We are a toy company that sells through large retail chains, which reopen our prices every year. We need a solar powered toy car kit: a sports car with gull-wing doors that a child of six or more builds at the kitchen table and then drives in a straight line. It should run in full sun without cells, and indoors on two AA cells (each up to 14.5 mm across and 50.5 mm long).

The child has one small cross-head screwdriver and should need neither glue nor solder. The finished car has to look right on a shelf, with a cabin, seats and doors that stay up when raised and shut when driven. It will be carried by its cabin, leaned on, and held back with the motor running. A cell put in backwards must do no harm, and sunlight must never charge the cells. The car must meet the toy safety rules for its age group, including those for electric toys: cells reached only with a tool, by a fastener that stays with its cover.

| Need | Target or limit |
|---|---|
| Volume | 100,000 kits a year |
| Factory cost, packed, without cells | €6 at most |
| Size built, doors shut | 260 × 130 × 75 mm at most |
| Mass with cells | 300 g at most |
| Drive | 3 V, 0.5 W |
| Speed on cells, level hard floor | at least 0.6 m/s |
| Ground clearance | at least 6 mm |
| Hand pressing on a side window | 30 N |
| Hand leaning on the car | 80 N, shared by four wheels |
| Door opening | at least 80°, and stays there |
| Screws | 20 at most |
| Wheels held still, motor on, 40 °C room | no damage, however long |

# The design

**What the car has to do**

1. **Pull.** At 300 g the car weighs 2.9 N. I allow 5% rolling resistance, 0.15 N, which on a 30.5 mm wheel radius is 4.5 mN·m. Plain bearings add about 1.5 (0.2 × 2.9 N × 2.5 mm). The driven axle needs about 6 mN·m.

2. **Abuse.** Leaning puts 20 N on each wheel. The 30 N on a window passes through pane and door into the sill and, by the hinge, into the roof.

**Where the sun panel, cells and motor go**

3. **The panel lies on the rear deck.** The doors take most of the roof and leave only a narrow strip between them. The deck takes a bought 55 × 55 mm panel of 2.5 V and 180 mA. That is 0.45 W from 3.0 W of full sun, or 15%, which is ordinary for a cell. The motor draws 0.17 A at its rated load.

4. **The cells lie side by side under the bonnet and dashboard.** Under the seats, their 16 mm high box would lift the cabin floor by some 10 mm, under a roof limited to 75 mm. Forward, they also balance the motor.

5. **A flat chassis carries drive and cells, and a one-piece body closes over it.** A body split into left and right halves would show a seam along the bonnet and need its own screws. The single shell needs a slide in the mould for each flank, and a core that draws straight down.

**Getting 6,000 rpm down to a walking pace**

6. **Two spur stages give 25 to 1:** 8 to 40 teeth, then 10 to 50, module 0.5. One stage would need a 200-tooth wheel 100 mm across, behind a 61 mm tyre. A worm would fit, but it wastes more of the panel's power and resists a child who pushes the car.
   - Speed: 6,000 / 25 = 240 rpm, or 0.77 m/s.
   - Torque: 0.4 mN·m × 25 × 0.8 = 8 mN·m running and 24 stalled, against the 6 needed.

7. **The motor is a bought size 130**, lying across the car behind the axle. Its two end bosses rest in cradles of the gear case, and the cover holds them down. The pinion and output gear are acetal and the compound gear between them PA6, so unlike plastics meet at both meshes.

8. **Three screws pass through cover and case into the chassis.** Fixing the case separately would take more screws from the 20.

**Axles that survive a leaning hand**

9. **Both axles are plain lengths of 2.5 mm hexagon steel wire.** The hexagon keys wheels, bushes and output gear, so nothing is turned or knurled. Three narrow ribs in each hub pinch the wire, and a wheel goes on by hand with an estimated 35 N.

10. **The front bearings stand out in fairings.** The nose is only about 35 mm wide at the axle. Bearings inside it would leave a lever of about 30 mm: 20 N × 30 mm / 1.63 mm³ = 370 MPa, too much for soft drawn wire. The fairings bring the bearing faces out to 39 mm from the middle, and the rear case's arms reach 46 mm. The worst lever is then about 10 mm, and the stress 120 MPa.

11. **Acetal bushes turn in plain 5.15 mm journals.** Four ball bearings would take several per cent of a €6 kit and save at most the 1.5 mN·m of friction, which the motor's 8 already covers.

**Doors that stay up and stay shut**

12. **A rubber pad gives the friction.** The weight of a door with pane and mirror turns it with at most 1.9 mN·m. Tight plastic pins would hold it at first and then creep loose. So an EPDM pad is clamped under the roof and squeezed 0.55 mm by each door's hub, for an estimated 20 to 35 mN·m.

13. **A catch keeps the door shut.** The rubber winds up before it slips and would push a shut door ajar. A 5 mm long nose inside the door snaps over the sill's lip.

14. **The pane lies in a rebate round its whole rim.** With about 1.2 mm of lap on 85 mm of edge, 30 N bears at 0.3 MPa. If the two 3.3 mm hinge pins took it all, they would shear at 1.8 MPa.

**Electricity a child can't get wrong**

15. **A three-place switch picks cells, off or sun.** A blocking diode could join the two sources, but it would cost some 0.3 V of the panel's 2.5. With the switch, the panel never reaches the cells.

16. **A reversed cell makes no contact.** Shoulders stand 0.55 mm proud of each plus dimple, 6.2 mm apart, so only a cell's pip gets through.

17. **The three plugs have 4, 3 and 2 ways**, and only the outer two are wired, so each works only in its own socket. A resettable fuse holds 0.5 A and trips at 1 A, so at 20 °C it lets the 0.4 A of a stalled motor pass. In a 40 °C room it holds less and may trip, which only stops the car. On the board it would guard only against a short beyond the cells' socket, and the cells' own pair could burn if it is pinched in building. The fuse is therefore soldered to the plus contact, ahead of the red lead, which costs the factory a joint away from the board. It lies under the dashboard, 1 mm clear of the cell bay's roof, because it grows hot when it trips.

18. **Two hooks and one captive M2 screw hold the cell cover.** The screw's waisted shank turns freely in the cover but its thread can't pull out.

**How the pieces are made**

- Body, bumper, chassis, doors, wheels, cockpit, gear case and trim: injection-moulded ABS. 100,000 a year pays for the moulds. The body's wall is 1.6 mm and the doors' 1.4 mm, or about 3 mm at their roof and window frame. The wheels' tyre lugs are staggered from side to side, so their mould needs no slide.
- Windscreen and side windows: moulded PC.
- Tyres: moulded TPE, stretched over the rims.
- Gears and bushes: moulded acetal and PA6.
- Axles: cut from wire, tumbled, nickel plated.
- Cell contacts: stamped from 0.3 mm steel strip. Their coil springs press with 5.7 N (1.35 N/mm × 4.2 mm).
- Hinge pad: die-cut from 2 mm sheet.
- Bought: motor, panel, switch, fuse, plugs and sockets, gear pin, insert, screws.

**Cables**

Red and black pairs run from cells, panel and motor to the switch board in the tail. The cells' pair lies in clips on the floor. The panel's pair has a loop in a clip on the gear cover, so it can be plugged in with the body beside the chassis.

**Order of building**

1. The factory presses on the pinion, fits the contacts, solders the fuse and the leads, stakes and cements the trim, panes and mirrors, and tapes in the panel.
2. The child sets the tail panel and switch board, then gear case, gears, rear axle, motor and cover, and plugs in the cells' and the motor's leads.
3. Cockpit and bumper go on their pins.
4. Windscreen, doors, pad, hinge retainer and front axle go into the upturned body. Each door goes in 3° ajar, to clear its catch.
5. The panel is plugged in and five screws close the body.
6. Wheels, cells and cell cover come last. The cells change from below with one screw.

**Check against the brief**

| Target | Verdict |
|---|---|
| Size | Met: 236 × 116 × 67 mm |
| Mass | Met on estimate: 233 g from the wall budget, perhaps 265 g with the thicker places; to be weighed |
| Drive | Met: 3 V, 0.5 W motor |
| Speed on cells | Met by calculation on fresh cells: 0.77 m/s; it falls as they run down |
| Straight line | Not shown: the front axle sits in the body, the rear one in the gear case, and the play between them must be worked out |
| Running in full sun | To be tested; the panel has only 0.01 A in hand with the sun square on it, and its current under a lower sun must be worked out |
| Ground clearance | Met: 7.0 mm under the cell cover's screw |
| 30 N on a window | To be tested; rim and pins are lightly loaded |
| 80 N leaning | To be tested; axles at 120 MPa, and the gear cover's front ears are 3 mm thick for this load |
| Doors | Opening met: 96°; holding to be tested |
| Screws | Met: 16, all cross-head |
| Cell safety | Captive screw, reversed-cell guard and a fuse ahead of the leads met; a short at the cells' plug and approval to EN 71 and EN 62115 to be tested |
| Wheels held still | To be tested; about 73 °C estimated in the gear case, where the creep of the loaded ABS has yet to be calculated |
| Cost | Not costed; wire axles, plain bushes, shared case screws and the bought motor serve it, but parts, moulding, hand work and packing must be priced against the €6 before release |

**Weak spots**

- The body's flank is up to about 3.4 mm thick at its crease, because the core must draw straight behind the hollows. Sink marks may show, and on a shelf they would count. This stays open: if the first mouldings show them, the hollows and the scoop below them must become shallower, so that the wall at the crease can be thinner.
- Small trim, gears and bushes each need a mould, and eleven stakes cost factory time.
- The cell bay isn't sealed against water.

design.py (build123d, millimetres) builds the pieces and their assembly, and ends with product, the parts list, where each made piece names the folder of its shop programs. Its other words: bodies: what moves as one, the first standing still; joins: how the copies of a body hold; joints: a tree, each at 0 in the pose drawn; holds_by: the pair that keeps a setting, or hand, or load; stops: copies that meet at the end of a range; couples: gears, screws, belts and cables; rolls: how it runs on the floor; springs: their two ends; cables: drawn only; order: each copy with the way it comes from, and how far; show: about six seconds of the product at work; along: threaded on before the wire is fixed; yearly: how many are made in a year; spec: the ratings, loads, sizes and flows of such a product; drives: what moves each axis. Part 1 of 3:

FILE: design.py
"""Solar toy car kit: a gull-wing sports car that runs on its panel or on two AA cells."""

import functools
import math
from bisect import bisect

from build123d import *


# The front axle stands at x = 0, the nose points to -x, and the car's left side is -y.

# Axles and wheels
WHEELBASE = 143
FRONT_R, REAR_R = 25, 30.5  # over the tyres
FRONT_FACE, REAR_FACE = 49.5, 56.5  # y of the spokes' faces
FRONT_RIM, REAR_RIM = 21.5, 26.3
REAR_SPOKE_TURN = 16
SPOKES, RING_SLOTS = 6, 8
WHEEL_DEPTH, RING_Z, LUG, TYRE_WIDTH, TYRE_GRIP = 6.5, -0.9, 1.1, 3.4, 0.5
WHEEL_WALL, WHEEL_FACE, RIM_DRAFT = 1.05, 1.5, 0.06
# Radii and widths of the front wheel's face; the rear wheel's grow with its rim
PAD_R, RING_IN, RING_OUT, LUG_R, CAP_R = 14.6, 17.2, 20.4, 23.3, 4
SPOKE = [(0, 1.9), (13, 1.9), (14.6, 2.8), (17.4, 4)]  # radius, half width
SPOKE_GROOVE, DIMPLE_R, RING_SLOT_R, RING_SLOT_ARC, RING_SLOT_TURN = (5.2, 12), 13.4, 19.1, 14, 19
HUB_D, HUB_END, AXLE_STOP = 5.6, 8.3, 1  # depths behind the spokes' face
AXLE_HEX, HEX_SLIP = 2.5, 0.08  # drawn hexagon wire across its flats, and the play of a socket on it
GRIP_RIB, HUB_GRIP, BUSH_GRIP = 0.35, 4, 3  # width and lengths of the ribs that pinch an axle
BUSH_D, BUSH_LENGTH, FLANGE_D, FLANGE, END_PLAY = 5, 6, 7, 1.2, 1
JOURNAL_D = BUSH_D + 0.15
FRONT_ARM, REAR_ARM = (face - HUB_END - FLANGE - END_PLAY for face in (FRONT_FACE, REAR_FACE))

# Mouldings and their screws
DRAFT, GAP, PRESS, SLIP = 1, 0.25, 0.04, 0.15
SCREW_D, SCREW_LENGTH, LONG_SCREW, SCREW_HEAD = 2.2, 6.5, 9.5, (4.2, 1.8)  # ISO 7049 pan head, for plastics
PILOT, PILOT_DEPTH, CLEAR, BOSS_D, PEG = 1.7, 7.2, 2.4, 4.6, 2
STAKE_BRIM, STAKE_HEIGHT = 0.6, 1.1  # the head of a heat-staked stud

# The skin
WALL = 1.6
SILL_Z = 10  # lower edge of body and chassis
FLANK = [  # x, half width at the foot, crease y and z, belt y and z
    (15, 15.5, 14, 30.5, 10, 36), (20, 22.3, 20.3, 31, 14.5, 38), (26, 28.2, 26.7, 31.5, 21, 40),
    (33, 33.6, 32.8, 32, 29, 41.8), (41, 38.2, 38.2, 32.5, 35.7, 43.2), (50, 41.8, 42.3, 33.3, 39.9, 44.2),
    (61, 44.2, 44.9, 35.3, 42.2, 44.7), (75, 45.2, 45.7, 36.8, 43.2, 45.2), (90, 45.4, 45.7, 38.2, 43.6, 45.7),
    (105, 44.9, 45.1, 39.6, 43.5, 46.2), (115, 44, 44.2, 40.3, 42.9, 46.5), (125, 42.3, 42.2, 40.2, 41, 46.1),
    (140, 40, 39.6, 39, 38.6, 45), (165, 37.3, 36.6, 36.3, 35.8, 42.6), (190, 33, 32.4, 34, 31.8, 39.6)]
CANOPY = [  # x, base y and z, corner y and z, crown z, shares of side and top that the corner rounds off
    (15, 8, 36.4, 5, 37, 37.4, 0.45, 0.3), (26, 18, 40.5, 12, 41.4, 41.8, 0.45, 0.3), (34, 25.5, 42.4, 19, 43, 43.3, 0.45, 0.3),
    (40, 30.5, 43.4, 24, 44.1, 44.4, 0.45, 0.3), (44, 33, 44, 27, 45.4, 45.9, 0.45, 0.3), (50, 36.6, 44.6, 29.5, 49.3, 50.2, 0.45, 0.3),
    (58, 40.2, 44.9, 30.5, 55.2, 56.4, 0.45, 0.3), (66, 41.8, 45.1, 30.7, 61.2, 62.5, 0.38, 0.3), (71, 42.3, 45.3, 30.7, 64.5, 65.7, 0.3, 0.27),
    (76, 42.6, 45.5, 31.1, 66, 67, 0.24, 0.22), (83, 42.8, 45.8, 31.6, 66.1, 67.1, 0.17, 0.15), (100, 43, 46.7, 32.4, 65.1, 66.1, 0.12, 0.11),
    (118, 41.9, 47.3, 32.3, 63.5, 64.5, 0.12, 0.1), (124, 40.7, 47.1, 31.7, 62.6, 63.4, 0.11, 0.06), (148, 37.2, 45.2, 30.8, 57.1, 57.6, 0.1, 0.05),
    (170, 34.6, 43.1, 30.3, 51.9, 52.4, 0.15, 0.05), (190, 31.2, 40.6, 29, 47.3, 47.8, 0.25, 0.07)]
HOLLOW = [(15, 0), (42, 0), (50, 1), (60, 1.9), (80, 1.9), (100, 1.1), (114, 0), (190, 0)]  # x, depth under the crease
SCOOP = [  # x, depth, lower and upper edge of the scoop in the sill
    (15, 0, 13.5, 19), (33, 0, 13.5, 19), (48, 1.1, 13, 19), (65, 1.6, 12.7, 19), (85, 1.6, 12.7, 19.3), (97, 1.5, 13, 19.7),
    (104, 0.9, 16, 20), (111, 0, 19, 20.3), (190, 0, 19, 20.3)]
SILL_EXTRA = [(15, 0), (33, 0), (50, 0.45), (65, 0.85), (100, 0.85), (112, 0), (190, 0)]  # x, more wall behind hollow and scoop
HOLLOW_Z = 22.5
NOSE = [  # x, half width at the foot, top of the side y and z, top of the bevel y and z, ridge z
    (-35, 9.5, 9.2, 14.5, 8.2, 16.5, 17.3), (-30, 11.2, 10.8, 19.3, 9.8, 21.7, 22.8), (-25, 13, 12.5, 23.8, 11.3, 26.2, 27.6),
    (-17, 15.2, 14.6, 29, 13, 31.5, 33.1), (-8, 16.7, 16.1, 33.5, 14.3, 35.9, 37.7), (3, 18.1, 17.5, 37.1, 15.6, 39.7, 41.7),
    (16, 19.5, 18.9, 39.8, 17, 42.7, 45), (30, 21.1, 20.5, 41.6, 18.4, 44.7, 47.7), (42, 23, 22.4, 42.8, 19.6, 45.8, 49.3),
    (55, 24.5, 23.9, 43.4, 20.7, 46.3, 50.4)]

# Body
TAIL_X, TAIL_Z, RAMP_X = 187.2, 29.5, 160
NOSE_TIP = (8, 41, 24)  # centre x, radius at the bumper and lean of the cone that blunts the nose
BUMPER_BACK, BUMPER_TOP = -24.2, 16.8
FAIRING = [(-10.6, 14), (-5.4, FRONT_ARM), (5.4, FRONT_ARM), (10.6, 14)]
FAIRING_Z, FAIRING_TOP, FAIRING_WALL, FAIRING_RIB = 24.3, 29.3, 1.3, 30.5
BULKHEAD = (3, 4, 45)  # from x, to x, top of the two ribs that tie the fairings together
FAIRING_STEP = [(-11, 23), (-6.8, 23.5), (-2.8, 28), (-2.8, 40), (-11, 40)]
FRONT_NOTCH = [(-15, SILL_Z), (-12.8, FAIRING_Z, 1.2), (11.6, FAIRING_Z, 1.2), (13.3, SILL_Z)]
REAR_NOTCH = [(129, SILL_Z), (132, 35, 4), (154, 35, 4), (156.5, SILL_Z)]
BONNET_SEAM, SEAM = [(-1.8, 19), (-1.2, 11.3), (12, 11.5), (26, 12.3), (48, 15.3)], (0.6, 0.35)  # its path; width, depth
FLANK_RECESS = [(120.5, 5), (120.5, 39.6), (173, 36, 3), (174.5, 5)]
GILL, GILL_PITCH, GILLS = [(148, 55.2), (152.8, 54), (151.6, 48.8), (146.8, 50)], (7.8, -1.9), 3
SCREEN = [(50, 0), (46, 20), (40.2, 23.6, 0.6), (40, 28.5, 3), (46, 33, 6), (57, 31.8, 40), (67, 29.2, 14), (72.4, 24, 6), (71.2, 0)]
SCREEN_TAB, SCREEN_SCREW = (66, 82.5, 16, 62.6), (77.5, 0, 60.4)  # from x, to x, width, underside; the foot of its boss
VENT = [(34.7, 40.8, 0.8), (39.2, 40.8, 0.8), (38, 31.6, 0.8), (33.5, 31.6, 0.8)]
VENT_FACE = Plane((36.35, -33.9, 36.2), x_dir=(0.76, -0.61, 0), z_dir=(-0.61, -0.76, 0.22))
VENT_SINK, VENT_PROUD, VENT_RIBS = 0.5, 0.9, 7
DECK = Plane((124, 0, 63.4), x_dir=(1, 0, -0.238), z_dir=(0.238, 0, 1))
PANEL, PANEL_THICK, PANEL_SINK, PANEL_START = 55, 2.5, 3.5, -0.4
PANEL_POCKET = (122.5, 177.2, PANEL / 2 + 0.3)  # from x, to x, half width
PANEL_PAD_U = 48  # along the deck
TAIL_OPENING = [(22.6, TAIL_Z - 3), (20, 43, 4.5)]
BODY_SCREWS = [(-20.5, 0, BUMPER_TOP), (35, -24, 32), (35, 24, 32), (127, -33, 42), (127, 33, 42)]  # x, y, foot of the boss
RETAINER_SCREWS = [(-7.2, -7), (-7.2, 7)]
TUB_KEEPER = (118.5, 122, 3.5, 4.7)  # x and y of the ribs that hold the cockpit's back wall down

# Doors
DOOR_WALL, DOOR_SWING = 1.4, 96  # it opens until its top edge lies on the roof
HINGE_Y, HINGE_TILT, HINGE_EDGE_R = 8.2, 4.2, 6.25
HINGE_PIN, HINGE_ARM, NECK, NECK_ROOT, HINGE_ROOF = 3.3, 3.6, 3.6, 3.2, 1.95  # the roof lies HINGE_ROOF above the axis
NECK_R = HINGE_EDGE_R + GAP + 0.05
HINGE = Plane((83.5, -HINGE_Y, 62.9)).rotated((0, HINGE_TILT, 0))
DOOR_SIDE = [(61.3, 72), (61, 23.3, 5.5), (105, 24.4, 11), (114.4, 31, 12), (115.3, 46.5, 30), (119, 64), (119.6, 72)]
DOOR_FRONT = [(83.5, 13, 66.7), (82.8, 30.5, 65.4), (73.7, 36.2, 56.6), (68.2, 38.7, 50.8), (63.2, 42.3, 44.8), (60, 48, 32)]
DOOR_FRONT_ROUND = 5
SILL_LIP = (68, 102, 25.1)  # from x, to x, top
CATCH = [(-44, 25.5), (-42.7, 25.5), (-42.35, 24.1), (-41.2, 24.1), (-41.2, 26.7), (-43.8, 26.8)]  # it reaches over the sill's lip
CATCH_X = (4, 9)  # from and to, along the hinge
DOOR_AJAR = 3  # degrees; a door is put in so far open, with its catch clear of the lip
HINGE_LUGS, PIN_LENGTH = ((3.3, 12.8), (24.6, 31.6)), 3  # from and to, along the hinge
HINGE_SCREWS, HINGE_PLATE_Z, HINGE_PLATE = (92.5, 112.6), 58.1, 1.5
HINGE_SEATS, SEAT_BEAM, TRAY_HALF = (83.8, 115.3), 2.4, 4.8
HINGE_PAD, PAD_HOLE, PAD_SQUEEZE, PAD_CLAMP = (11, 2), 4.9, 0.55, 0.35  # length and thickness; how far each door's hub and the roof sink in
TRAY_TOP = HINGE_ROOF + PAD_CLAMP - HINGE_PAD[1]  # above the hinges
DOOR_FRAME = [(55, 43.5), (69.2, 43.5), (69.2, 51.7), (74.5, 51.7), (74.5, 47.2), (104, 47.2), (104, 43.5), (125, 43.5), (125, 72), (55, 72)]
DOOR_FRAME_Y, DOOR_FRAME_MORE = 16.6, (1.2, -1.5)  # where the thicker wall begins, and how far it stands in and down
WINDOW = [(75.5, 48.9, 1), (108.4, 49.6, 3), (111.6, 61.6, 2.5), (88.8, 63.2, 2.5)]
WINDOW_LEDGE, WINDOW_PEG = 1.5, 1.6  # the rebate behind the pane
WINDOW_PEGS = [(96.5, -37, 50.8), (108.6, -34, 56)]  # their tips
MIRROR_FOOT = Plane((71.8, -40.1, 48.5), x_dir=(1, 0, 0), z_dir=(0, -1, 0.6))
MIRROR_PEG, MIRROR_PEG_END = [(70.1, 47.5), (73.5, 47.5), (73.5, 50.2), (71.8, 50.2)], 37.2  # slanted, so that its head swings past the pillar
STALK_WIDTH = 3.6
STALK = [(-40.88, 47.2), (-38.54, 51.1), (-44.4, 55.8), (-46.6, 53.8)]
STALK_BLEND = [[(-43.1, 54.7), (-44.4, 55.7), (-46.5, 53.8), (-45.3, 52.4)], [(-43.1, 55), (-44.3, 56), (-46.8, 53.7), (-45.6, 52.4)]]
MIRROR = [  # x, distance from the car's middle, half width, half height
    (68.3, 47.6, 1.3, 0.7), (69.2, 47.9, 2.7, 1.7), (71.2, 48.4, 4.1, 2.8), (74, 49, 5.1, 3.7), (77.5, 49.5, 5.8, 4.3), (81, 49.5, 6, 4.5)]
MIRROR_HOLLOW = [(70.1, 48.1, 1.7, 0.9), (71.7, 48.5, 3, 1.8), (74, 49, 3.8, 2.5), (77.5, 49.5, 4.3, 2.9), (81, 49.5, 4.4, 3)]
MIRROR_BACK = Plane((78.9, -49.5, 56.9), x_dir=(0, 0, 1), z_dir=(1, 0.27, 0))
GLASS, GLASS_SINK, GLASS_THICK = (4.8, 3.3, 2.5), 0.3, 1.2  # half width, half height, corner radius

# Bumper, wing and tail
BUMPER = [(BUMPER_BACK, 36.3, 0.8), (-25.6, 36.3, 0.8), (-35.3, 26.5, 6), (-38.6, 10, 60), (-38.9, 0)]
BUMPER_FACE = [(0, BUMPER_TOP), (26.5, BUMPER_TOP, 12), (37, 12.2)]
BUMPER_BEVEL, BUMPER_BLEND, BUMPER_LEDGE_Z = (3, 0.9), 0.4, 14.2  # width and drop of the bevel along the front
BUMPER_LEDGE = [(-37.2, 21.6), (-35.6, 19, 8), (-36.6, 0)]
TONGUE, TONGUE_THICK = (-16.5, 9), 2  # end x, half width
TONGUE_RIB = (-35.2, -19.5)  # from x, to x
BUMPER_PEG, BUMPER_SHELF = (-28.5, 3.6), (-32.5, 8.6)  # x and y of its pegs; end x and half width of the chassis under it
WING = [(181, 57.1), (185.2, 57.6), (185.4, 58.2), (189.7, 58.7), (189.9, 59.3), (194.3, 59.9), (194.4, 58.6),
        (194.3, 56.5), (193, 56.3), (192.9, 58), (182.6, 56), (182.5, 54.2), (181.2, 54), (180.9, 56.7)]
WING_HALF, WING_DIP = 38.7, (-3.2, -1.5)  # the middle lies this far ahead and down
END_PLATE = [(180, 59.2, 0.5), (197, 61.8, 0.6), (197.2, 58.4), (194.5, 58), (194.4, 56.4), (181.1, 53.9), (180.8, 56.3), (179.9, 56.2)]
END_PLATE_THICK = 1.6
STRUT_Y, STRUT_THICK, STRUT_X, STRUT_SINK = 15, 2.4, (176, 186.6), 0.5
STRUT_TOP = [(175, 53.8), (178.4, 54.1), (178.6, 55.9), (187.6, 57.2)]
WING_TAB = (180, 184, 1.6, 47)  # from x, to x, thickness, seat of its head
TAIL_PANEL_X, TAIL_PANEL_THICK = 185, 1.3
TAIL_LEDGE, TAIL_PEG_X = (185.9, 21.5, 1.2), 182.3  # end x, half width and thickness of the chassis's lip under the panel; the pegs in its feet

# Cockpit
TUB_WALL, TUB_FLOOR, TUB_HALF = 1.1, 16, 38
DASH_X, DASH_FACE, DASH_Z, LEDGE_X, LEDGE_Z = 48, 58.2, 42, 70, 30.5
BACK_X, BACK_TOP = (118.2, 120.2), (29.5, 61.3)
SEAT_Y, SEAT_WIDTH, SEAT_TOP = 20, 28.4, 47.5
SEAT = [(74.3, 14), (74.6, 27.8, 1.5), (96.5, 26, 2), (101.6, SEAT_TOP, 1), (108.3, SEAT_TOP, 1), (109, 14)]
SEAT_ROOM = [(75.4, 13), (75.7, 26), (98.3, 24.1), (102.5, SEAT_TOP - TUB_WALL), (107.2, SEAT_TOP - TUB_WALL), (107.9, 13)]
SEAT_DISH = [(73, 27.3), (97.3, 25.3, 2), (101.3, 48.5), (73, 50)]
CONSOLE, CONSOLE_KEYS = (69, 100, 25.5), (75, 79, 83)  # from x, to x, top; x of the keys
SEAT_PLEATS, CUSHION_PLEATS, PLEAT = (42, 35.5, 31.5), (77.5, 83.5, 89.5, 95.5), (8, 0.45)  # their z and x; half width and relief
COCKPIT_PINS, COCKPIT_PIN = [(86, -28), (86, 28)], (2.2, 18)  # on the chassis; diameter and top
HEADREST_X, HEADREST, HEADREST_PEGS = 104.8, (21, 8, 2.1), 6  # width, height, half thickness
TRIM_X, TRIM, TRIM_PEGS = 66, (3.6, 23, 1.2), 8
DASHBOARD, DASH_PEG = [(DASH_X - 2, 27, 2), (52, 33.5, 4), (60, 36, 1.5)], (53, 13)
SCREEN_REST = (47, 49, 22, 27)  # x and y of the ribs that carry the windscreen's foot
STEERING, STEERING_D, STEERING_RIM = (62.4, -SEAT_Y, 38.2), 15, 1.8

# Drive: module 0.5, 8 to 40 and 10 to 50 teeth, 25 to 1 in all
MODULE, SHIFT, BACKLASH = 0.5, 0.3, 0.1
PINION_TEETH, WHEEL_TEETH, SMALL_TEETH, OUTPUT_TEETH = 8, 40, 10, 50
ADDENDUM = {PINION_TEETH: 0.85, SMALL_TEETH: 1, WHEEL_TEETH: 1.1, OUTPUT_TEETH: 1.1}  # in modules
MOTOR_D, MOTOR_FLATS, MOTOR_LENGTH, MOTOR_SHAFT, MOTOR_Y = 20.1, 15.1, 25, 2, -0.4  # size 130
MOTOR_BOSSES, MOTOR_TAG = ((6.15, 1.7), (10, 2)), (6, 2.5)  # diameter and length, front and rear
MOTOR_ROOM, BOSS_PLAY, CRADLE = 0.2, 0.05, 1.7  # round the can; round the bosses, which carry it; the cradles' thickness
HOOD_VENTS, HOOD_VENT = (4.5, 9.5, 14.5, 19.5), (11, 2)
PIN_D, PIN_LENGTH_GEAR, PIN_DROP, PIN_PLAY = 2, 16, 4, 0.1  # ISO 2338
PIN_X, PIN_Z = WHEELBASE + math.sqrt((MODULE * (SMALL_TEETH + OUTPUT_TEETH) / 2) ** 2 - PIN_DROP**2), REAR_R - PIN_DROP
MOTOR_Z = REAR_R + MOTOR_ROOM + MOTOR_FLATS / 2
MOTOR_X = PIN_X + math.sqrt((MODULE * (PINION_TEETH + WHEEL_TEETH) / 2) ** 2 - (MOTOR_Z - PIN_Z) ** 2)
PINION_Y, PINION_WIDTH = -4.9, 5
COMPOUND_Y, COMPOUND_HUB, WHEEL_WIDTH, SMALL_WIDTH = -4.6, 1.2, 2.5, 7.9
OUTPUT_Y, OUTPUT_HUB, OUTPUT_HUB_D, OUTPUT_WIDTH = -4.5, (6.7, 11.9), 6.2, 3  # the hub reaches from wall to wall
CASE_WALL, CASE_PLATE, CHAMBER_Y, CHAMBER_X = 1.3, 1.5, (-16.7, -4.2), (129, 169.4)
SUMP_Z, DOME_Z, DOME_BACK_Z = 15.3, 44.4, 41.6
CASE_SCREWS, CASE_PEGS = [(135.5, -33.6), (135.5, 33.6), (156.5, -26.5)], [(166, -21), (137, 8)]
CASE_EAR, ARM_FLANGE, ARM_D = 3, 4.4, 7.8  # half widths of ears and flange; the tube round the axle
COVER_EAR, COVER_EAR_ROOT = 3, 6  # thickness of the cover's two front ears, and their half width at the tube
PANEL_CLIP_Y = -24.5
PIN_Y = sum(CHAMBER_Y) / 2 + PIN_LENGTH_GEAR / 2

# Chassis, cells and contacts
FLOOR = 1.3
CELL_D, CELL_LENGTH, CELL_Y = 14.3, 50.3, 7.3  # AA
CELL_Z = SILL_Z + 7.3
STRIP, STRIP_R, PLATE_HALF, PLATE_SPAN, PIP = 0.3, 0.5, 5, (-7, 7.4), (3.5, 0.5)  # the contacts: span from the cell's axis; the plus dimple's diameter and height
TAB, TAB_CORNER, TAB_EYE, LINK = (2.6, 3.6), 0.5, 1.1, 1.9  # width and bent length; the eye for the lead; height of the strip that joins the bridge's plates
SPRING_D, SPRING_WIRE, SPRING_COILS, SPRING_FREE, SPRING_FITTED = 5.4, 0.5, 4, 9.6, 5.4  # 5.7 N, 4.2 N on the shortest cell, elastic to solid
REAR_PLATE_X = 66.5
PLATE_X = (REAR_PLATE_X - PIP[1] - CELL_LENGTH - SPRING_FITTED, REAR_PLATE_X)  # the contacts' faces
SHOULDER, SHOULDER_GAP = 1.05, 6.2  # they stand proud of the dimple, so that only a cell's pip reaches it
BAY_HALF, BAY_TOP, BAY_WALL = 14.8, SILL_Z + 14.8, 1.3
BAY_X = (PLATE_X[0] - STRIP - 0.2, PLATE_X[1] + STRIP + 0.2)
BAY_ROOF = BAY_TOP + FLOOR
TAB_RISE = BAY_ROOF - CELL_Z - STRIP_R  # from the cell's axis to the tab's bend
TAB_END = TAB_RISE + math.pi / 2 * (STRIP_R + STRIP / 2) + TAB[1]  # before it is bent
FUSE, FUSE_LEG = (7.9, 3.1), (0.5, 5.1)  # diameter and thickness; its legs' thickness and pitch
FUSE_X, FUSE_Z = 50.5, BAY_ROOF + 1  # it grows hot when it trips, so it lies clear of the roof
LID_THICK, LID_END, LID_TAB = 1.4, 73.3, (5, 1.3, 2)  # the tab's width, thickness and reach
LID_SCREW, LID_HOLE = (6, 0), 1.7  # the thread is driven through the lid once, and the neck then turns freely in it
CAPTIVE, CAPTIVE_NECK, CAPTIVE_HEAD = (2, 8), (1.45, 4.6), (4, 1.6)  # M2 x 8: diameters and lengths
INSERT, INSERT_Z = (3, 4), 17.5
CHEEK = (-17, 11, 13.2, 19.2)  # from x, to x, y, top: the walls behind the body's front notches
SADDLE, SADDLE_THICK, GUSSET = (128, 158, 34.6, 32), 2, (8, 1.2)  # likewise at the rear, where they carry the gear case; its gussets' reach and thickness
BRACE_TOP = 28  # of the ribs at the gear case's third post
LEAD_Y, LEAD_CLIPS, WIRE_D = -21, (80, 112), 0.9

# Switch board
BOARD_X, BOARD_HALF, BOARD_Z, BOARD_THICK = (174.2, 184.7), 25.5, 32.3, 1
BOARD_SCREWS, FOOT = [(177.7, -11), (177.7, 11)], 1
SOCKET_X, SOCKET_Y, SOCKET_PITCH = 177.2, {"cells": -19.5, "panel": -3.5, "motor": 18.5}, 2  # JST PH
SOCKET_WAYS = {"cells": 4, "panel": 3, "motor": 2}  # only the outer two are wired, so that a plug works in its own socket alone
SOCKET, PLUG_HEAD = (4.5, 3.9, 6), 1.8  # depth, width beyond the pins, height
SWITCH_X, SWITCH, SWITCH_LUG, SWITCH_THROW, KNOB = 182.4, (4.4, 12.6, 4.8), 6, 2, 2
SWITCH_PINS = (-4, -2, 2, 4)  # SK13D07: cells, common, off, panel
BOARD_TOP = BOARD_Z + BOARD_THICK
KNOB_Z = BOARD_TOP + SWITCH[2] / 2


def outline(points, inward=0):
    """A flat face through corners (u, v) or (u, v, radius)."""
    clockwise = sum(a[0] * b[1] - b[0] * a[1] for a, b in zip(points, points[1:] + points[:1])) < 0
    with BuildSketch() as sketch:
        Polygon(*(p[:2] for p in (points[::-1] if clockwise else points)), align=None)
        for u, v, radius in (p for p in points if len(p) == 3):
            fillet(sketch.vertices().sort_by_distance((u, v, 0))[0], radius)
        if inward:
            offset(amount=-inward, kind=Kind.INTERSECTION)
    return sketch.face()


def both(half, across=1):
    """A symmetric outline from its half; the coordinate numbered across changes its sign."""
    return half + [tuple(-c if k == across else c for k, c in enumerate(p)) for p in half[::-1] if p[across]]


def oblong(u0, u1, v0, v1, radius=0):
    return [(u, v, radius) if radius else (u, v) for u, v in ((u0, v0), (u1, v0), (u1, v1), (u0, v1))]


def prism(shape, plane, start, end, taper=0, inward=0):
    """An outline on the plane at start, drawn along its normal to end and narrowing by taper degrees."""
    face = shape if isinstance(shape, Face) else outline(shape, inward)
    with BuildPart() as solid:
        extrude(face, abs(end - start), dir=(0, 0, 1))
        if taper:
            draft(solid.faces().filter_by(Plane.XY, reverse=True), Plane.XY, taper)
    return plane.offset(start) * (solid.part if end > start else solid.part.mirror(Plane.XY))


def along_z(shape, start, end, taper=0, inward=0):
    return prism(shape, Plane.XY, start, end, taper, inward)


def along_y(shape, start=-60, end=60, taper=0, inward=0):
    return prism(shape, Plane.XZ, -start, -end, taper, inward)


def along_x(shape, start, end, taper=0, inward=0):
    return prism(shape, Plane.YZ, start, end, taper, inward)


def block(x0, x1, y0, y1, z0, z1):
    return Solid.make_box(abs(x1 - x0), abs(y1 - y0), abs(z1 - z0), Plane((min(x0, x1), min(y0, y1), min(z0, z1))))


def rod(start, end, d):
    way = Vector(end) - Vector(start)
    return Solid.make_cylinder(d / 2, way.length, Plane(start, z_dir=way))


def post(x, y, root, tip, d, taper=0.6):
    """An upright round boss or core pin, d across at its tip."""
    height = abs(tip - root)
    return Solid.make_cone(d / 2 + height * math.tan(math.radians(taper)), d / 2, height, Plane((x, y, root), z_dir=(0, 0, tip - root)))


def bore(x, y, z0, z1, d):
    return rod((x, y, z0), (x, y, z1), d)


def pilot(x, y, mouth, end):
    """The cored hole for a screw that forms its own thread."""
    return post(x, y, mouth, end, PILOT + 0.1 - 2 * abs(end - mouth) * math.tan(math.radians(0.6)))


def peg(start, end, d):
    """A round peg with a lead-in at its end."""
    way = Vector(end) - Vector(start)
    with BuildPart() as solid:
        add(rod((0, 0, 0), (0, 0, way.length), d))
        chamfer(solid.edges().sort_by(Axis.Z)[-1], 0.3)
    return Plane(start, z_dir=way) * solid.part


def disc(u, v, d=PEG):
    return Face(Wire.make_circle(d / 2, Plane((u, v, 0))))


def stud(section, along, start, end, staked):
    """A stud that passes through another piece up to end: staked to a head there, or as moulded, with the same volume."""
    face = section if isinstance(section, Face) else outline(section)
    head, way = Face(face.outer_wire().offset_2d(STAKE_BRIM)), math.copysign(STAKE_HEIGHT, end - start)
    if staked:
        return [along(face, start, end, 0.6), along(head, end, end + way)]
    return [along(face, start, end + 1.1 * way * head.area / face.area, 0.6)]


def beyond(plane, level, reach=150):
    """All that lies on the far side of a plane, from level on."""
    return plane * block(-reach, reach, -reach, reach, level, level + reach)


def pair(solid):
    return [solid, solid.mirror(Plane.XZ)]


def hexagon(across_flats):
    return [(across_flats / math.sqrt(3) * math.cos(k * math.pi / 3), across_flats / math.sqrt(3) * math.sin(k * math.pi / 3)) for k in range(6)]


def polar(radius, degrees):
    return radius * math.cos(math.radians(degrees)), radius * math.sin(math.radians(degrees))


# The skin, from which body, doors and panes are cut


def read(rows, x):
    """The sizes at x, on smooth curves through the rows that never overshoot them."""
    k = min(max(bisect([r[0] for r in rows], x) - 1, 0), len(rows) - 2)

    def rate(i, c):
        return (rows[i + 1][c] - rows[i][c]) / (rows[i + 1][0] - rows[i][0])

    def slope(i, c):
        p, q = rate(max(i - 1, 0), c), rate(min(i, len(rows) - 2), c)
        return 2 * p * q / (p + q) if p * q > 0 else 0

    h = rows[k + 1][0] - rows[k][0]
    t = (x - rows[k][0]) / h
    return [(1 + 2 * t) * (1 - t) ** 2 * rows[k][c] + t * t * (3 - 2 * t) * rows[k + 1][c]
            + h * t * (1 - t) * ((1 - t) * slope(k, c) - t * slope(k + 1, c)) for c in range(1, len(rows[0]))]


def inset(corners, x, depth):
    """The corners (y, z) of a half section, from the foot up to the middle, moved square to the skin by depth."""
    here, ahead, behind = ([Vector(p) for p in corners(x + step)] for step in (0, -2, 2))
    normals = [Vector((b - a).Y, -(b - a).X).normalized() for a, b in zip(here, here[1:])]
    pairs = zip([Vector(1, 0), *normals[1:-1], normals[-1], Vector(0, 1)], [Vector(1, 0), *normals[:-1], Vector(0, 1)])
    out = []
    for p, a, b, (m, n) in zip(here, ahead, behind, pairs):
        way = (m + n).normalized()
        out.append(p - way * depth * math.hypot(1, (b - a).dot(way) / 4) / way.dot(n))
    return out


def hull_corners(x):
    foot, crease_y, crease_z, belt_y, belt_z = read(FLANK, x)
    base_y, base_z, corner_y, corner_z, crown, _, share = read(CANOPY, x)
    peak = corner_z + 2 * (crown - corner_z) / (1 + share)
    return [(foot, SILL_Z - 2), (crease_y, crease_z), (belt_y, belt_z), (base_y, base_z), (corner_y, corner_z), (0, peak)]


def room_corners(x):
    """The inside of the hull: it widens downward everywhere, so that the core draws."""
    foot, crease, belt, base, corner, peak = inset(hull_corners, x, WALL)
    foot = Vector(foot.X - read(SILL_EXTRA, x)[0], SILL_Z - 4)
    crease = Vector(min(crease.X, foot.X - 0.35), crease.Y)
    belt = Vector(min(belt.X, crease.X - 0.25), belt.Y)
    base = Vector(min(base.X, belt.X - 0.35), max(base.Y, belt.Y + 0.15))
    return foot, crease, belt, base, corner, peak


def hull_section(x, depth):
    """The cabin and tail across x: the skin at that depth, or the room inside if depth is None."""
    foot, crease, belt, base, corner, peak = room_corners(x) if depth is None else inset(hull_corners, x, depth)
    side_share, top_share = read(CANOPY, x)[5:]
    eave, shoulder = corner + (base - corner) * side_share, corner + (peak - corner) * top_share
    scoop, low, high = read(SCOOP, x)

    def flank(z, deep=0):
        return Vector(foot.X + (crease.X - foot.X) * (z - foot.Y) / (crease.Y - foot.Y) - deep, z)

    if depth is None:
        spans = [(foot, crease)]
    else:
        lip, sill = flank(high, -scoop / 4), flank(HOLLOW_Z, -scoop / 4)
        spans = [(foot, flank(low)), (flank(low), flank(0.35 * low + 0.65 * high, 1.85 * scoop), lip), (lip, sill),
                 (sill, flank(0.35 * HOLLOW_Z + 0.65 * crease.Y, 2 * read(HOLLOW, x)[0]), crease)]
    spans += [(crease, belt), (belt, base), (base, eave), (eave, corner, shoulder)]
    right = [[(x, p.X, p.Y) for p in span] for span in spans]
    left = [[(x, -y, z) for _, y, z in span[::-1]] for span in right[::-1]]
    roof, floor = [right[-1][-1], (x, 0, peak.Y), left[0][0]], [left[-1][-1], right[0][0]]
    return Face(Wire([Edge.make_bezier(*span) for span in (*right, roof, *left, floor)]))


@functools.cache
def hull(depth=0):
    """Cabin and tail as one solid, depth under the skin; None gives the room inside."""
    with BuildPart() as solid:
        loft([hull_section(x, depth) for x in range(FLANK[0][0], FLANK[-1][0] + 1, 5)], clean=False)
    return solid.part


def nose_corners(x):
    foot, side_y, side_z, bevel_y, bevel_z, ridge = read(NOSE, x)
    return [(foot, SILL_Z - 3), (side_y, side_z), (bevel_y, bevel_z), (0, ridge)]


@functools.cache
def nose(depth=0):
    """Nose and bonnet as one solid, depth under the skin."""
    with BuildPart() as solid:
        for x in range(NOSE[0][0], NOSE[-1][0] + 1, 5):
            x += depth
            half = [(p.X, p.Y) for p in inset(nose_corners, x, depth)]
            half[0] = (half[0][0], half[0][1] - 2 * depth)
            with BuildSketch(Plane.YZ.offset(x)):
                Polygon(*half, *((-y, z) for y, z in half[-2::-1]), align=None)
        loft(clean=False)
    return solid.part


def underside():
    """All that lies below the body's lower edge, notches included."""
    return along_y([(-60, -10), (-60, BUMPER_TOP), (BUMPER_BACK + 0.1, BUMPER_TOP), (BUMPER_BACK + 0.3, SILL_Z), *FRONT_NOTCH, *REAR_NOTCH,
                    (RAMP_X, SILL_Z, 8), (TAIL_X - 1.2, TAIL_Z), (210, TAIL_Z), (210, -10)], -70, 70)


def behind_tail(x):
    return along_y([(x + 0.5, 0), (210, 0), (210, 60), (x - 0.5, 60)])


def ahead_of_tip(depth):
    x, radius, lean = NOSE_TIP
    rise = math.tan(math.radians(lean))
    with BuildPart() as waste:
        add(block(-50, -22, -20, 20, 12, 27))
        add(Solid.make_cone(radius - depth + 6 * rise, radius - depth - 12 * rise, 18, Plane((x, 0, BUMPER_TOP - 6))), mode=Mode.SUBTRACT)
    return waste.part


def door_shape(inward=0):
    """The left door's share of the skin. Its front and top edges are turned about the hinge, so that it swings clear."""
    front = [(p.X, -math.hypot(p.Y, p.Z)) for p in (HINGE.to_local_coords(Vector(x, -y, z)) for x, y, z in DOOR_FRONT)]
    front[0], front[1] = (front[0][0], -HINGE_EDGE_R), (*front[1], DOOR_FRONT_ROUND)
    profile = outline([*front, (front[-1][0] - 3, -70), (45, -70), (45, -HINGE_EDGE_R)], inward)
    with BuildPart() as shape:
        revolve(HINGE * profile.rotate(Axis.X, -60), Axis(HINGE.origin, HINGE.x_dir), 140)
        add(along_y(DOOR_SIDE, -48, -HINGE_Y, 0.6, inward), mode=Mode.INTERSECT)
    return shape.part


def vent_shape(inward=0):
    with BuildPart() as shape:
        add(along_y(VENT, -42, -26, inward=inward))
        add(beyond(VENT_FACE, -VENT_SINK), mode=Mode.INTERSECT)
    return shape.part


def wing_tab(grow=0):
    x0, x1, thick, _ = WING_TAB
    return oblong(x0 - grow, x1 + grow, STRUT_Y - thick / 2 - grow, STRUT_Y + thick / 2 + grow)


def vent_peg():
    at = VENT_FACE.origin
    return at, at + Vector(0, 3.6, 0)


@functools.cache
def body_outside():
    """The solid body with all that the mould's cavity and slides sink into it."""
    x0, x1, half = PANEL_POCKET
    with BuildPart() as marks:
        add(along_y(FLANK_RECESS, -50, -25))
        for k in range(GILLS):
            add(along_y([(x + k * GILL_PITCH[0], z + k * GILL_PITCH[1]) for x, z in GILL], -45, -31.2))
        add(hull(SEAM[1]), mode=Mode.SUBTRACT)
    with BuildPart() as seam:
        edge = [(x + SEAM[0] * (k < 2), y + SEAM[0] * (k > 0)) for k, (x, y) in enumerate(BONNET_SEAM)]
        add(along_z(BONNET_SEAM + edge[::-1], 35.6, 55))
        add(nose(SEAM[1]), mode=Mode.SUBTRACT)
    with BuildPart() as bonnet:
        add(nose())
        add([ahead_of_tip(0), *pair(seam.part)], mode=Mode.SUBTRACT)
    with BuildPart() as fairing:
        add(along_z(FAIRING, FAIRING_Z - 1, FAIRING_TOP, DRAFT))
        add(along_z(FAIRING_STEP, FAIRING_TOP - 0.3, FAIRING_TOP + 1), mode=Mode.SUBTRACT)
    with BuildPart() as lip:
        add(block(*SILL_LIP[:2], -50, -38, 20, SILL_LIP[2]))
        add(hull(DOOR_WALL + 0.08), mode=Mode.INTERSECT)
    with BuildPart() as doorway:
        add(door_shape())
        add(lip.part, mode=Mode.SUBTRACT)
    with BuildPart() as pocket:
        add(along_z(oblong(x0 - 0.3, x1 + 0.5, -half - 0.4, half + 0.4), 70, 40, DRAFT))
        add(beyond(DECK, -PANEL_SINK), mode=Mode.INTERSECT)
        pad = DECK.from_local_coords((PANEL_PAD_U, SOCKET_Y["panel"], -PANEL_SINK))
        add(along_z(oblong(pad.X - 3.5, x1 - 1.5, pad.Y - 4, pad.Y + 4, 1.5), 55, 42, DRAFT))
    with BuildPart() as seat:
        add(block(x1 - 1, TAIL_X + 1, STRUT_Y - STRUT_THICK / 2 - 0.1, STRUT_Y + STRUT_THICK / 2 + 0.1, 44, 56))
        add(beyond(DECK, -STRUT_SINK), mode=Mode.INTERSECT)
        add(along_z(wing_tab(SLIP / 2), 45, 54))
    with BuildPart() as body:
        add([hull(), bonnet.part, *pair(fairing.part)])
        add([underside(), behind_tail(TAIL_X)], mode=Mode.SUBTRACT)
        add([*pair(marks.part), *pair(doorway.part), along_z(both(SCREEN), 70, 38, 0.6, -0.3)], mode=Mode.SUBTRACT)
        add([pocket.part, *pair(seat.part), *pair(vent_shape()), *pair(rod(*vent_peg(), PEG))], mode=Mode.SUBTRACT)
    return body.part


@functools.cache
def body_inside():
    """The room in the body, less the bosses, pads and ribs that hang into it."""
    x0, x1, _ = PANEL_POCKET
    with BuildPart() as bonnet:
        add(nose(WALL))
        add(ahead_of_tip(WALL * 1.1), mode=Mode.SUBTRACT)
    with BuildPart() as fairing:
        add(along_z(FAIRING[:1] + [(x, y - 0.7) for x, y in FAIRING[1:3]] + FAIRING[3:], FAIRING_Z - 1, FAIRING_TOP - FAIRING_WALL - 0.1, DRAFT, FAIRING_WALL))
        add(along_x([(FAIRING_RIB, 22), (FAIRING_RIB + 1.2, 22), (FAIRING_RIB + 1.35, 30), (FAIRING_RIB - 0.15, 30)], -12, 12), mode=Mode.SUBTRACT)
        add([rod((0, 25, FRONT_R), (0, FRONT_ARM + 1, FRONT_R), JOURNAL_D), block(-JOURNAL_D / 2, JOURNAL_D / 2, 25, FRONT_ARM + 1, 23, FRONT_R)])
    with BuildPart() as backing:
        add(along_y([(x0 - 1.2, 40), (x1 + 1.3, 40), (x1 + 1.8, 70), (x0 - 1.7, 70)]))
        add(beyond(DECK, -PANEL_SINK - 1.4), mode=Mode.INTERSECT)
    with BuildPart() as tail:
        for x, grow in ((TAIL_X - 1, 0), (TAIL_X + 0.6, 3)):
            with BuildSketch(Plane.YZ.offset(x)):
                (y0, z0), (y1, z1, radius) = TAIL_OPENING
                add(outline(both([(y0 + grow, z0), (y1 + grow, z1 + grow * 0.7, radius + grow / 2)], 0)))
        loft(ruled=True)
        add(along_x(both(TAIL_OPENING, 0), TAIL_X - 5, TAIL_X - 1))
    pads = [HINGE * block(-0.2, HINGE_LUGS[1][1] + PIN_LENGTH + 0.5, -8, 2 * HINGE_Y + 8, HINGE_ROOF, 6), *pair(along_z(wing_tab(2.2), WING_TAB[3], 52)),
            *pair(along_z(oblong(*TUB_KEEPER), BACK_TOP[1] + 0.05, 66, -DRAFT))]
    near, far, top = BULKHEAD
    ribs = [*(along_z(oblong(side * near, side * far, -FAIRING_RIB - 0.5, FAIRING_RIB + 0.5), FAIRING_Z, top, -0.6) for side in (-1, 1)),
            *(along_z(oblong(x + 1.5, -near - 0.5, y - 1.3, y + 1.3), FAIRING_Z, top, -0.6) for x, y in RETAINER_SCREWS)]
    bosses = [*((x, y, z, min(z + 12, top)) for (x, y, z), top in zip(BODY_SCREWS, (27.5, 40, 40, 55, 55))),
              *((x, y, FAIRING_Z, 34.5) for x, y in RETAINER_SCREWS), *((x, 0, HINGE_PLATE_Z, 63.8) for x in HINGE_SCREWS), (*SCREEN_SCREW, 66.1)]
    with BuildPart() as room:
        add(hull(None))
        add(behind_tail(TAIL_X - WALL), mode=Mode.SUBTRACT)
        add([bonnet.part, *pair(fairing.part), tail.part])
        add([backing.part, *pads, *ribs], mode=Mode.SUBTRACT)
        add([post(x, y, top + 9, z, BOSS_D) for x, y, z, top in bosses], mode=Mode.SUBTRACT)
        add([pilot(x, y, z - 0.5, top) for x, y, z, top in bosses])
    return room.part


def make_body():
    with BuildPart() as body:
        add(body_outside())
        add(body_inside(), mode=Mode.SUBTRACT)
    return body.part


# Windscreen, doors, side windows and mirrors


def glazed(blank, room, ears):
    """A pane: the blank's outer wall, and ears that lie against the inside of the wall around it."""
    with BuildPart() as wall:
        add(blank)
        add(room, mode=Mode.SUBTRACT)
    with BuildPart() as lugs:
        add(ears)
        add(room, mode=Mode.INTERSECT)
    with BuildPart() as pane:
        add([wall.part, *lugs.solids()])
    return pane.part


def screen_blank():
    with BuildPart() as blank:
        add(hull())
        add(along_z(both(SCREEN), 40, 70, 0.6, 0.3), mode=Mode.INTERSECT)
    return blank.part


def screen_cup():
    """The hollow in the tab that takes the roof's boss"""
    x, y, z = SCREEN_SCREW
    return post(x, y, 68, z, BOSS_D + 0.3)


def screen_tab():
    """It is screwed under the roof"""
    (x0, x1, width, z), (x, y, foot) = SCREEN_TAB, SCREEN_SCREW
    with BuildPart() as tab:
        add([along_z(oblong(x0, x1, -width / 2, width / 2), 68, z, DRAFT), post(x, y, z, foot - FLOOR, BOSS_D + 2.9)])
        add([screen_cup(), bore(x, y, foot - FLOOR, foot, CLEAR)], mode=Mode.SUBTRACT)
    return [tab.part]


def make_windscreen():
    return glazed(screen_blank(), hull(None), screen_tab())


def window_blank():
    with BuildPart() as blank:
        add(hull())
        add(along_y(WINDOW, -26, -46, inward=0.2), mode=Mode.INTERSECT)
    return blank.part


def window_pegs(grow=0):
    return [rod((x, -46, z), (x, y + 10 * grow, z), WINDOW_PEG + grow) for x, y, z in WINDOW_PEGS]


def make_left_window():
    return glazed(window_blank(), hull(DOOR_WALL), window_pegs())


def make_right_window():
    return mirrored(make_left_window())


def mirrored(piece):
    with BuildPart() as other:
        mirror(piece, Plane.XZ)
    return other.part


def door_skin():
    """The skin with the seat for the mirror's foot, and the rebate in which the pane lies with its whole rim."""
    x = MIRROR_FOOT.origin.X
    with BuildPart() as seat:
        add(block(x - STALK_WIDTH / 2 - 0.15, x + STALK_WIDTH / 2 + 0.15, -45, -36, STALK[0][1] - 0.15, STALK[1][1] + 0.15))
        add(beyond(MIRROR_FOOT, 0), mode=Mode.INTERSECT)
    with BuildPart() as rebate:
        add(along_y(WINDOW, -46, -26, 0.6, -0.1))
        add(hull(DOOR_WALL), mode=Mode.SUBTRACT)
    with BuildPart() as skin:
        add(hull())
        add([seat.part, rebate.part], mode=Mode.SUBTRACT)
    return skin.part


def window_opening():
    with BuildPart() as opening:
        add([along_y([(x, z, max(radius, WINDOW_LEDGE + 0.5)) for x, z, radius in WINDOW], -46, -26, 0.6, WINDOW_LEDGE - 0.1), *window_pegs(0.3)])
    return opening.part


def door_cut():
    with BuildPart() as shape:
        add(door_shape(GAP))
        add([window_opening(), along_y(MIRROR_PEG, -35, -45, inward=-SLIP / 2)], mode=Mode.SUBTRACT)
    return shape.part


def door_room():
    """Roof and window frame are 3 thick, to carry the pane and a hand's push against the stop"""
    with BuildPart() as frame:
        add(along_y(DOOR_FRAME, -50, -DOOR_FRAME_Y, 0.6))
        add(Pos(0, *DOOR_FRAME_MORE) * hull(DOOR_WALL), mode=Mode.SUBTRACT)
    with BuildPart() as room:
        add(hull(DOOR_WALL))
        add([frame.part, along_y(MIRROR_PEG, -44, -MIRROR_PEG_END, DRAFT, -1.2)], mode=Mode.SUBTRACT)
    return room.part


def between_lugs():
    """The room between a door's goosenecks, which widens toward the hinge for draft."""
    return along_y(oblong(HINGE_LUGS[0][1], HINGE_LUGS[1][0], -12, 12), -NECK_R - NECK, 4, -DRAFT)


def hinge_lugs():
    """Two goosenecks with their pins, about the hinge's own x axis

    Fully open, the door's top edge lies on the roof and the arms lie under it, 11 apart. A push past the stop thus grips the roof
    and leaves the pins unloaded: 30 N on the door's lower edge gives 145 N there, and 32 MPa in the necks.
    """
    arm = NECK_R + NECK - HINGE_ARM / 2 - 0.1
    angle = 180 + DOOR_SWING - math.degrees(math.asin(HINGE_ROOF / HINGE_EDGE_R) - math.asin(HINGE_ARM / 2 / HINGE_EDGE_R))
    with BuildSketch() as neck:
        Circle(NECK_R + NECK)
        Polygon((0, 0), polar(20, 180), polar(20, angle), align=None, mode=Mode.INTERSECT)
        add(outline(oblong(-NECK_R - NECK, 1 - NECK_R, 0, NECK_ROOT)))
        Circle(NECK_R, mode=Mode.SUBTRACT)
        with Locations(Rot(0, 0, angle) * Pos(arm / 2, 0)):
            SlotCenterToCenter(arm, HINGE_ARM)
    (x0, x1), (x2, x3) = HINGE_LUGS
    with BuildPart() as lugs:
        add([along_x(neck.face(), x1, x0, 0.6), along_x(neck.face(), x2, x3, 0.6)])
        add(between_lugs(), mode=Mode.SUBTRACT)
        add([peg((x0, 0, 0), (x0 - PIN_LENGTH, 0, 0), HINGE_PIN), peg((x3, 0, 0), (x3 + PIN_LENGTH, 0, 0), HINGE_PIN)])
    return list(lugs.solids())


def door_catch():
    """A nose inside the door's lower edge, about the hinge. It snaps over the sill's lip and keeps the door shut against the pad's spring-back"""
    with BuildPart() as catch:
        add(HINGE.location.inverse() * along_x(CATCH, *SILL_LIP[:2]))
        add(block(*CATCH_X, -50, 0, -50, 0), mode=Mode.INTERSECT)
    return catch.part


@functools.cache
def make_left_door():
    """Built about its hinge."""
    with BuildPart() as shell:
        add(door_skin())
        add(door_cut(), mode=Mode.INTERSECT)
        add(door_room(), mode=Mode.SUBTRACT)
    with BuildPart() as door:
        add([HINGE.location.inverse() * shell.part, *hinge_lugs(), door_catch()])
    return door.part


def make_right_door():
    return mirrored(make_left_door())


def mirror_dome(rows):
    with BuildPart() as dome:
        for x, y, half_width, half_height in rows:
            with BuildSketch(Plane((x, -y, MIRROR_BACK.origin.Z), x_dir=(0, 1, 0), z_dir=(1, 0, 0))):
                RectangleRounded(2 * half_width, 2 * half_height, 0.8 * half_height)
        loft()
    return dome.part


def glass_shape(sink, grow=0):
    """The mirror's glass or its seat, about the middle of the mirror's back."""
    half_width, half_height, radius = (size + grow for size in GLASS)
    back = Plane((0, 0, 0), z_dir=MIRROR_BACK.z_dir)
    with BuildPart() as shape:
        add(along_x(oblong(-half_width, half_width, -half_height, half_height, radius), -5, 5))
        add(beyond(back, -GLASS_SINK - GLASS_THICK), mode=Mode.INTERSECT)
        add(beyond(back, -sink), mode=Mode.SUBTRACT)
    return shape.part

def mirror_outside():
    x = MIRROR_FOOT.origin.X
    with BuildPart() as outside:
        loft([Plane.YZ.offset(at) * outline(corners) for at, corners in zip((x + STALK_WIDTH / 2, MIRROR[-1][0]), STALK_BLEND)], ruled=True)
        add([mirror_dome(MIRROR), along_x(STALK, x - STALK_WIDTH / 2, x + STALK_WIDTH / 2)])
        add(beyond(MIRROR_BACK, 0), mode=Mode.SUBTRACT)
    return outside.part


def make_left_mirror(staked=True):
    with BuildPart() as piece:
        add([mirror_outside(), *stud(MIRROR_PEG, along_y, -41, -MIRROR_PEG_END, staked)])
        add([mirror_dome(MIRROR_HOLLOW), Pos(MIRROR_BACK.origin) * glass_shape(-1)], mode=Mode.SUBTRACT)
    return piece.part


def make_mirror_glass():
    return glass_shape(GLASS_SINK, -SLIP / 2)


def make_right_mirror():
    return mirrored(make_left_mirror())


def make_hinge_retainer():
    """A stiff tray under the roof. Its end walls are the seats of the doors' pins, and its rims clamp the pad to the roof"""
    z0, z1, half = HINGE_PLATE_Z - HINGE_PLATE, HINGE_PLATE_Z, HINGE_PIN / 2 + 0.1
    (front, rear), rim = HINGE_SEATS, HINGE.origin.Z + 1
    with BuildPart() as retainer:
        add(along_z(oblong(front + 0.5, rear + SEAT_BEAM - 0.5, -TRAY_HALF, TRAY_HALF), z0, rim, DRAFT))
        add([along_z(oblong(front, rear + SEAT_BEAM, 1.4 - TRAY_HALF, TRAY_HALF - 1.4), rim, z1, DRAFT), beyond(HINGE, TRAY_TOP)], mode=Mode.SUBTRACT)
        for x in HINGE_SEATS:
            add(along_z(oblong(x, x + SEAT_BEAM, -HINGE_Y - half - 1.6, HINGE_Y + half + 1.6), z0, hinge_z(x) + 1.2, 0.6))
        add([*pair(HINGE * rod((-1, 0, 0), (40, 0, 0), 2 * half)), *pair(HINGE * block(-1, 40, -half, half, 0, 3))], mode=Mode.SUBTRACT)
        with Locations(*((x, 0, z1) for x in HINGE_SCREWS)):
            Hole(CLEAR / 2)
    return retainer.part


def hinge_z(x):
    return HINGE.origin.Z - (x - HINGE.origin.X) * math.tan(math.radians(HINGE_TILT))


def pad_plan():
    length, half = HINGE_PAD[0], HINGE_Y - HINGE_ARM / 2 + PAD_SQUEEZE
    return oblong(-length / 2, length / 2, -half, half, 0.8)


def make_hinge_pad():
    """Clamped under the roof and squeezed between the doors' hubs, it holds each door with 20 to 35 mN m against at most 1.9 from its weight"""
    with BuildPart() as pad:
        add(along_z(pad_plan(), 0, HINGE_PAD[1]))
        Hole(PAD_HOLE / 2)
    return pad.part


# Vents, bumper, wing, tail panel and solar panel


def make_left_vent():
    low, high = VENT[2][1], VENT[0][1]
    pitch = (high - low) / (VENT_RIBS + 1)
    with BuildPart() as grooves:
        add([along_y(oblong(30, 42, low + pitch * (k + 1) - 0.25, low + pitch * (k + 1) + 0.25), -42, -26) for k in range(VENT_RIBS)])
        add(along_y(VENT, -42, -26, inward=0.7), mode=Mode.INTERSECT)
        add(beyond(VENT_FACE, VENT_PROUD - 0.3), mode=Mode.INTERSECT)
    with BuildPart() as vent:
        add(vent_shape(0.1))
        add([beyond(VENT_FACE, VENT_PROUD), *grooves.solids()], mode=Mode.SUBTRACT)
        add(peg(vent_peg()[0] + Vector(0, 0.2, 0), vent_peg()[1], PEG - SLIP).intersect(beyond(VENT_FACE.reverse(), 0)))
    return vent.part


def make_right_vent():
    return mirrored(make_left_vent())


def bumper_solid(depth):
    """The blade, depth under its skin."""
    width, drop = BUMPER_BEVEL
    plan = both([p if not depth or len(p) < 3 or p[2] > 2 else p[:2] for p in BUMPER])
    with BuildPart() as blade:
        add(along_z(plan, SILL_Z - depth, BUMPER_TOP + 1, DRAFT, depth))
        add(along_x(both([(y, z - depth, *r) for y, z, *r in BUMPER_FACE] + [(BUMPER_FACE[-1][0], 5)], 0), -45, -15), mode=Mode.INTERSECT)
        top = BUMPER_TOP - depth
        crest = BUMPER[-1][0] + width + 2
        add(along_y([(-45, top - drop * (width + 6) / width), (crest, top), (crest, 25), (-45, 25)]), mode=Mode.SUBTRACT)
        if not depth:
            walls = blade.faces().filter_by(lambda face: abs(face.normal_at().Z) < 0.1)
            fillet(walls.edges().filter_by(lambda edge: edge.bounding_box().min.Z > SILL_Z + 1), BUMPER_BLEND)
        ledge = [(x + depth, y + depth, *r) if y else (x + depth, y) for x, y, *r in BUMPER_LEDGE]
        add(along_z(both([(-45, ledge[0][1])] + ledge), BUMPER_LEDGE_Z - depth, 20), mode=Mode.SUBTRACT)
    return blade.part


def tongue_way():
    """The gap in the blade's back wall under the tongue"""
    return both([(TONGUE[1] + 0.4, SILL_Z - 1), (TONGUE[1] + 0.1, BUMPER_TOP - TONGUE_THICK)], 0)


def make_bumper():
    x, y, z = BODY_SCREWS[0]
    with BuildPart() as bumper:
        add(bumper_solid(0))
        add(bumper_solid(FAIRING_WALL), mode=Mode.SUBTRACT)
        add(along_z([(BUMPER_BACK - 1, -TONGUE[1]), (TONGUE[0], -TONGUE[1], 3), (TONGUE[0], TONGUE[1], 3), (BUMPER_BACK - 1, TONGUE[1])], z - TONGUE_THICK, z))
        add(along_x(tongue_way(), BUMPER_BACK - 2, BUMPER_BACK + 1), mode=Mode.SUBTRACT)
        add(pair(along_z(oblong(*TONGUE_RIB, TONGUE[1] - 2.3, TONGUE[1] - 1), z - 1, SILL_Z + FLOOR, DRAFT)))
        add(pair(peg((*BUMPER_PEG, z - 1), (*BUMPER_PEG, SILL_Z + 0.1), PEG)))
        with Locations((x, y, z)):
            Hole(CLEAR / 2)
    return bumper.part


def wing_half(profile, reach=WING_HALF):
    """The section at the wing's tip, drawn to the middle, where it lies lower and further forward."""
    way = Vector(-WING_DIP[0], WING_HALF, -WING_DIP[1])
    with BuildPart() as half:
        extrude(Pos(WING_DIP[0], 0, WING_DIP[1]) * (Plane.XZ * outline(profile)), way.length * reach / WING_HALF, dir=way)
    return half.part


def make_wing(staked=True):
    x0, x1 = STRUT_X
    with BuildPart() as strut:
        add(along_z(oblong(x0, x1, STRUT_Y - STRUT_THICK / 2, STRUT_Y + STRUT_THICK / 2), 57, 46, DRAFT))
        add(along_y([*STRUT_TOP, (x1 + 1, 40), (x0 - 1, 40)]), mode=Mode.INTERSECT)
        add(beyond(DECK, -STRUT_SINK), mode=Mode.INTERSECT)
        add(stud(wing_tab(), along_z, 50, WING_TAB[3], staked))
    with BuildPart() as wing:
        add([wing_half(WING), along_y(END_PLATE, WING_HALF, WING_HALF + END_PLATE_THICK), strut.part])
        mirror(about=Plane.XZ)
    return wing.part


def foot_plan(x, y):
    """A foot of the tail panel, which lies under one of the board's screws"""
    return [(TAIL_PANEL_X, y - 3), (TAIL_PANEL_X, y + 3), (x - 3, y + 3, 2.9), (x - 3, y - 3, 2.9)]


def make_tail_panel():
    """The black inset of the tail, with the switch's slot between two raised blocks."""
    x0, x1 = TAIL_PANEL_X, TAIL_PANEL_X + TAIL_PANEL_THICK
    with BuildPart() as panel:
        add(along_x(both(TAIL_OPENING, 0), x0, x1, inward=GAP))
        add(along_y([(x0, TAIL_Z), (x0, BOARD_Z), (x0 + 0.15, BOARD_Z + 13), (x1 + 1, BOARD_Z + 13), (x1 + 1, TAIL_Z)]), mode=Mode.INTERSECT)
        add(along_x(oblong(-5, 5, KNOB_Z - 3, KNOB_Z + 3, 1.2), x1, x1 + 0.6))
        add(pair(along_x(oblong(7.5, 13, KNOB_Z - 1.2, KNOB_Z + 1.6, 0.8), x1, x1 + 0.7)))
        half = SWITCH_THROW + KNOB / 2 + 0.3
        add(along_x(oblong(-half, half, KNOB_Z - KNOB / 2 - 0.3, KNOB_Z + KNOB / 2 + 0.3), x0 - 1, x1 + 1), mode=Mode.SUBTRACT)
        add([along_z(foot_plan(x, y), BOARD_Z - FOOT, BOARD_Z) for x, y in BOARD_SCREWS])
        with Locations(*((x, y, BOARD_Z) for x, y in BOARD_SCREWS)):
            Hole(CLEAR / 2, FOOT)
        with Locations(*((TAIL_PEG_X, y, BOARD_Z) for _, y in BOARD_SCREWS)):
            Hole((PEG + SLIP) / 2, FOOT)
    return panel.part


def make_solar_panel():
    with BuildPart() as panel:
        Box(PANEL, PANEL, PANEL_THICK, align=(Align.MIN, Align.CENTER, Align.MIN))
        fillet(panel.edges().filter_by(Axis.Z), 1)
        with Locations((PANEL / 2, 0, PANEL_THICK)):
            Box(2, PANEL - 2, 0.2)  # bus bar
        with Locations(*((PANEL_PAD_U - PANEL_START, SOCKET_Y["panel"] + side * 1.6, 0) for side in (-1, 1))):
            Cylinder(1, 0.6)  # solder pads
    return panel.part


# Wheels, tyres, axles and bushes


def wheel_windows(rim):
    """One of the six openings between the spokes, about the x axis turned by half a pitch."""
    k = rim / FRONT_RIM
    with BuildSketch() as sketch:
        Circle(RING_IN * k)
        Polygon((0, 0), polar(3 * rim, 0), polar(3 * rim, 360 / SPOKES), align=None, mode=Mode.INTERSECT)
        with PolarLocations(0, SPOKES):
            add(outline(both([(r * k, half * k) for r, half in SPOKE])), mode=Mode.SUBTRACT)
        fillet(sketch.vertices().sort_by_distance((0, 0, 0))[0], 2 * k)
    return sketch.face()


def lug_angles(outer):
    return [360 / SPOKES * n + (0 if outer else 30) for n in range(SPOKES)]


def lug_plan(rim):
    k = rim / FRONT_RIM
    return both([(rim - 0.9, 4.1 * k), (LUG_R * k + 0.2, 2.9 * k)])
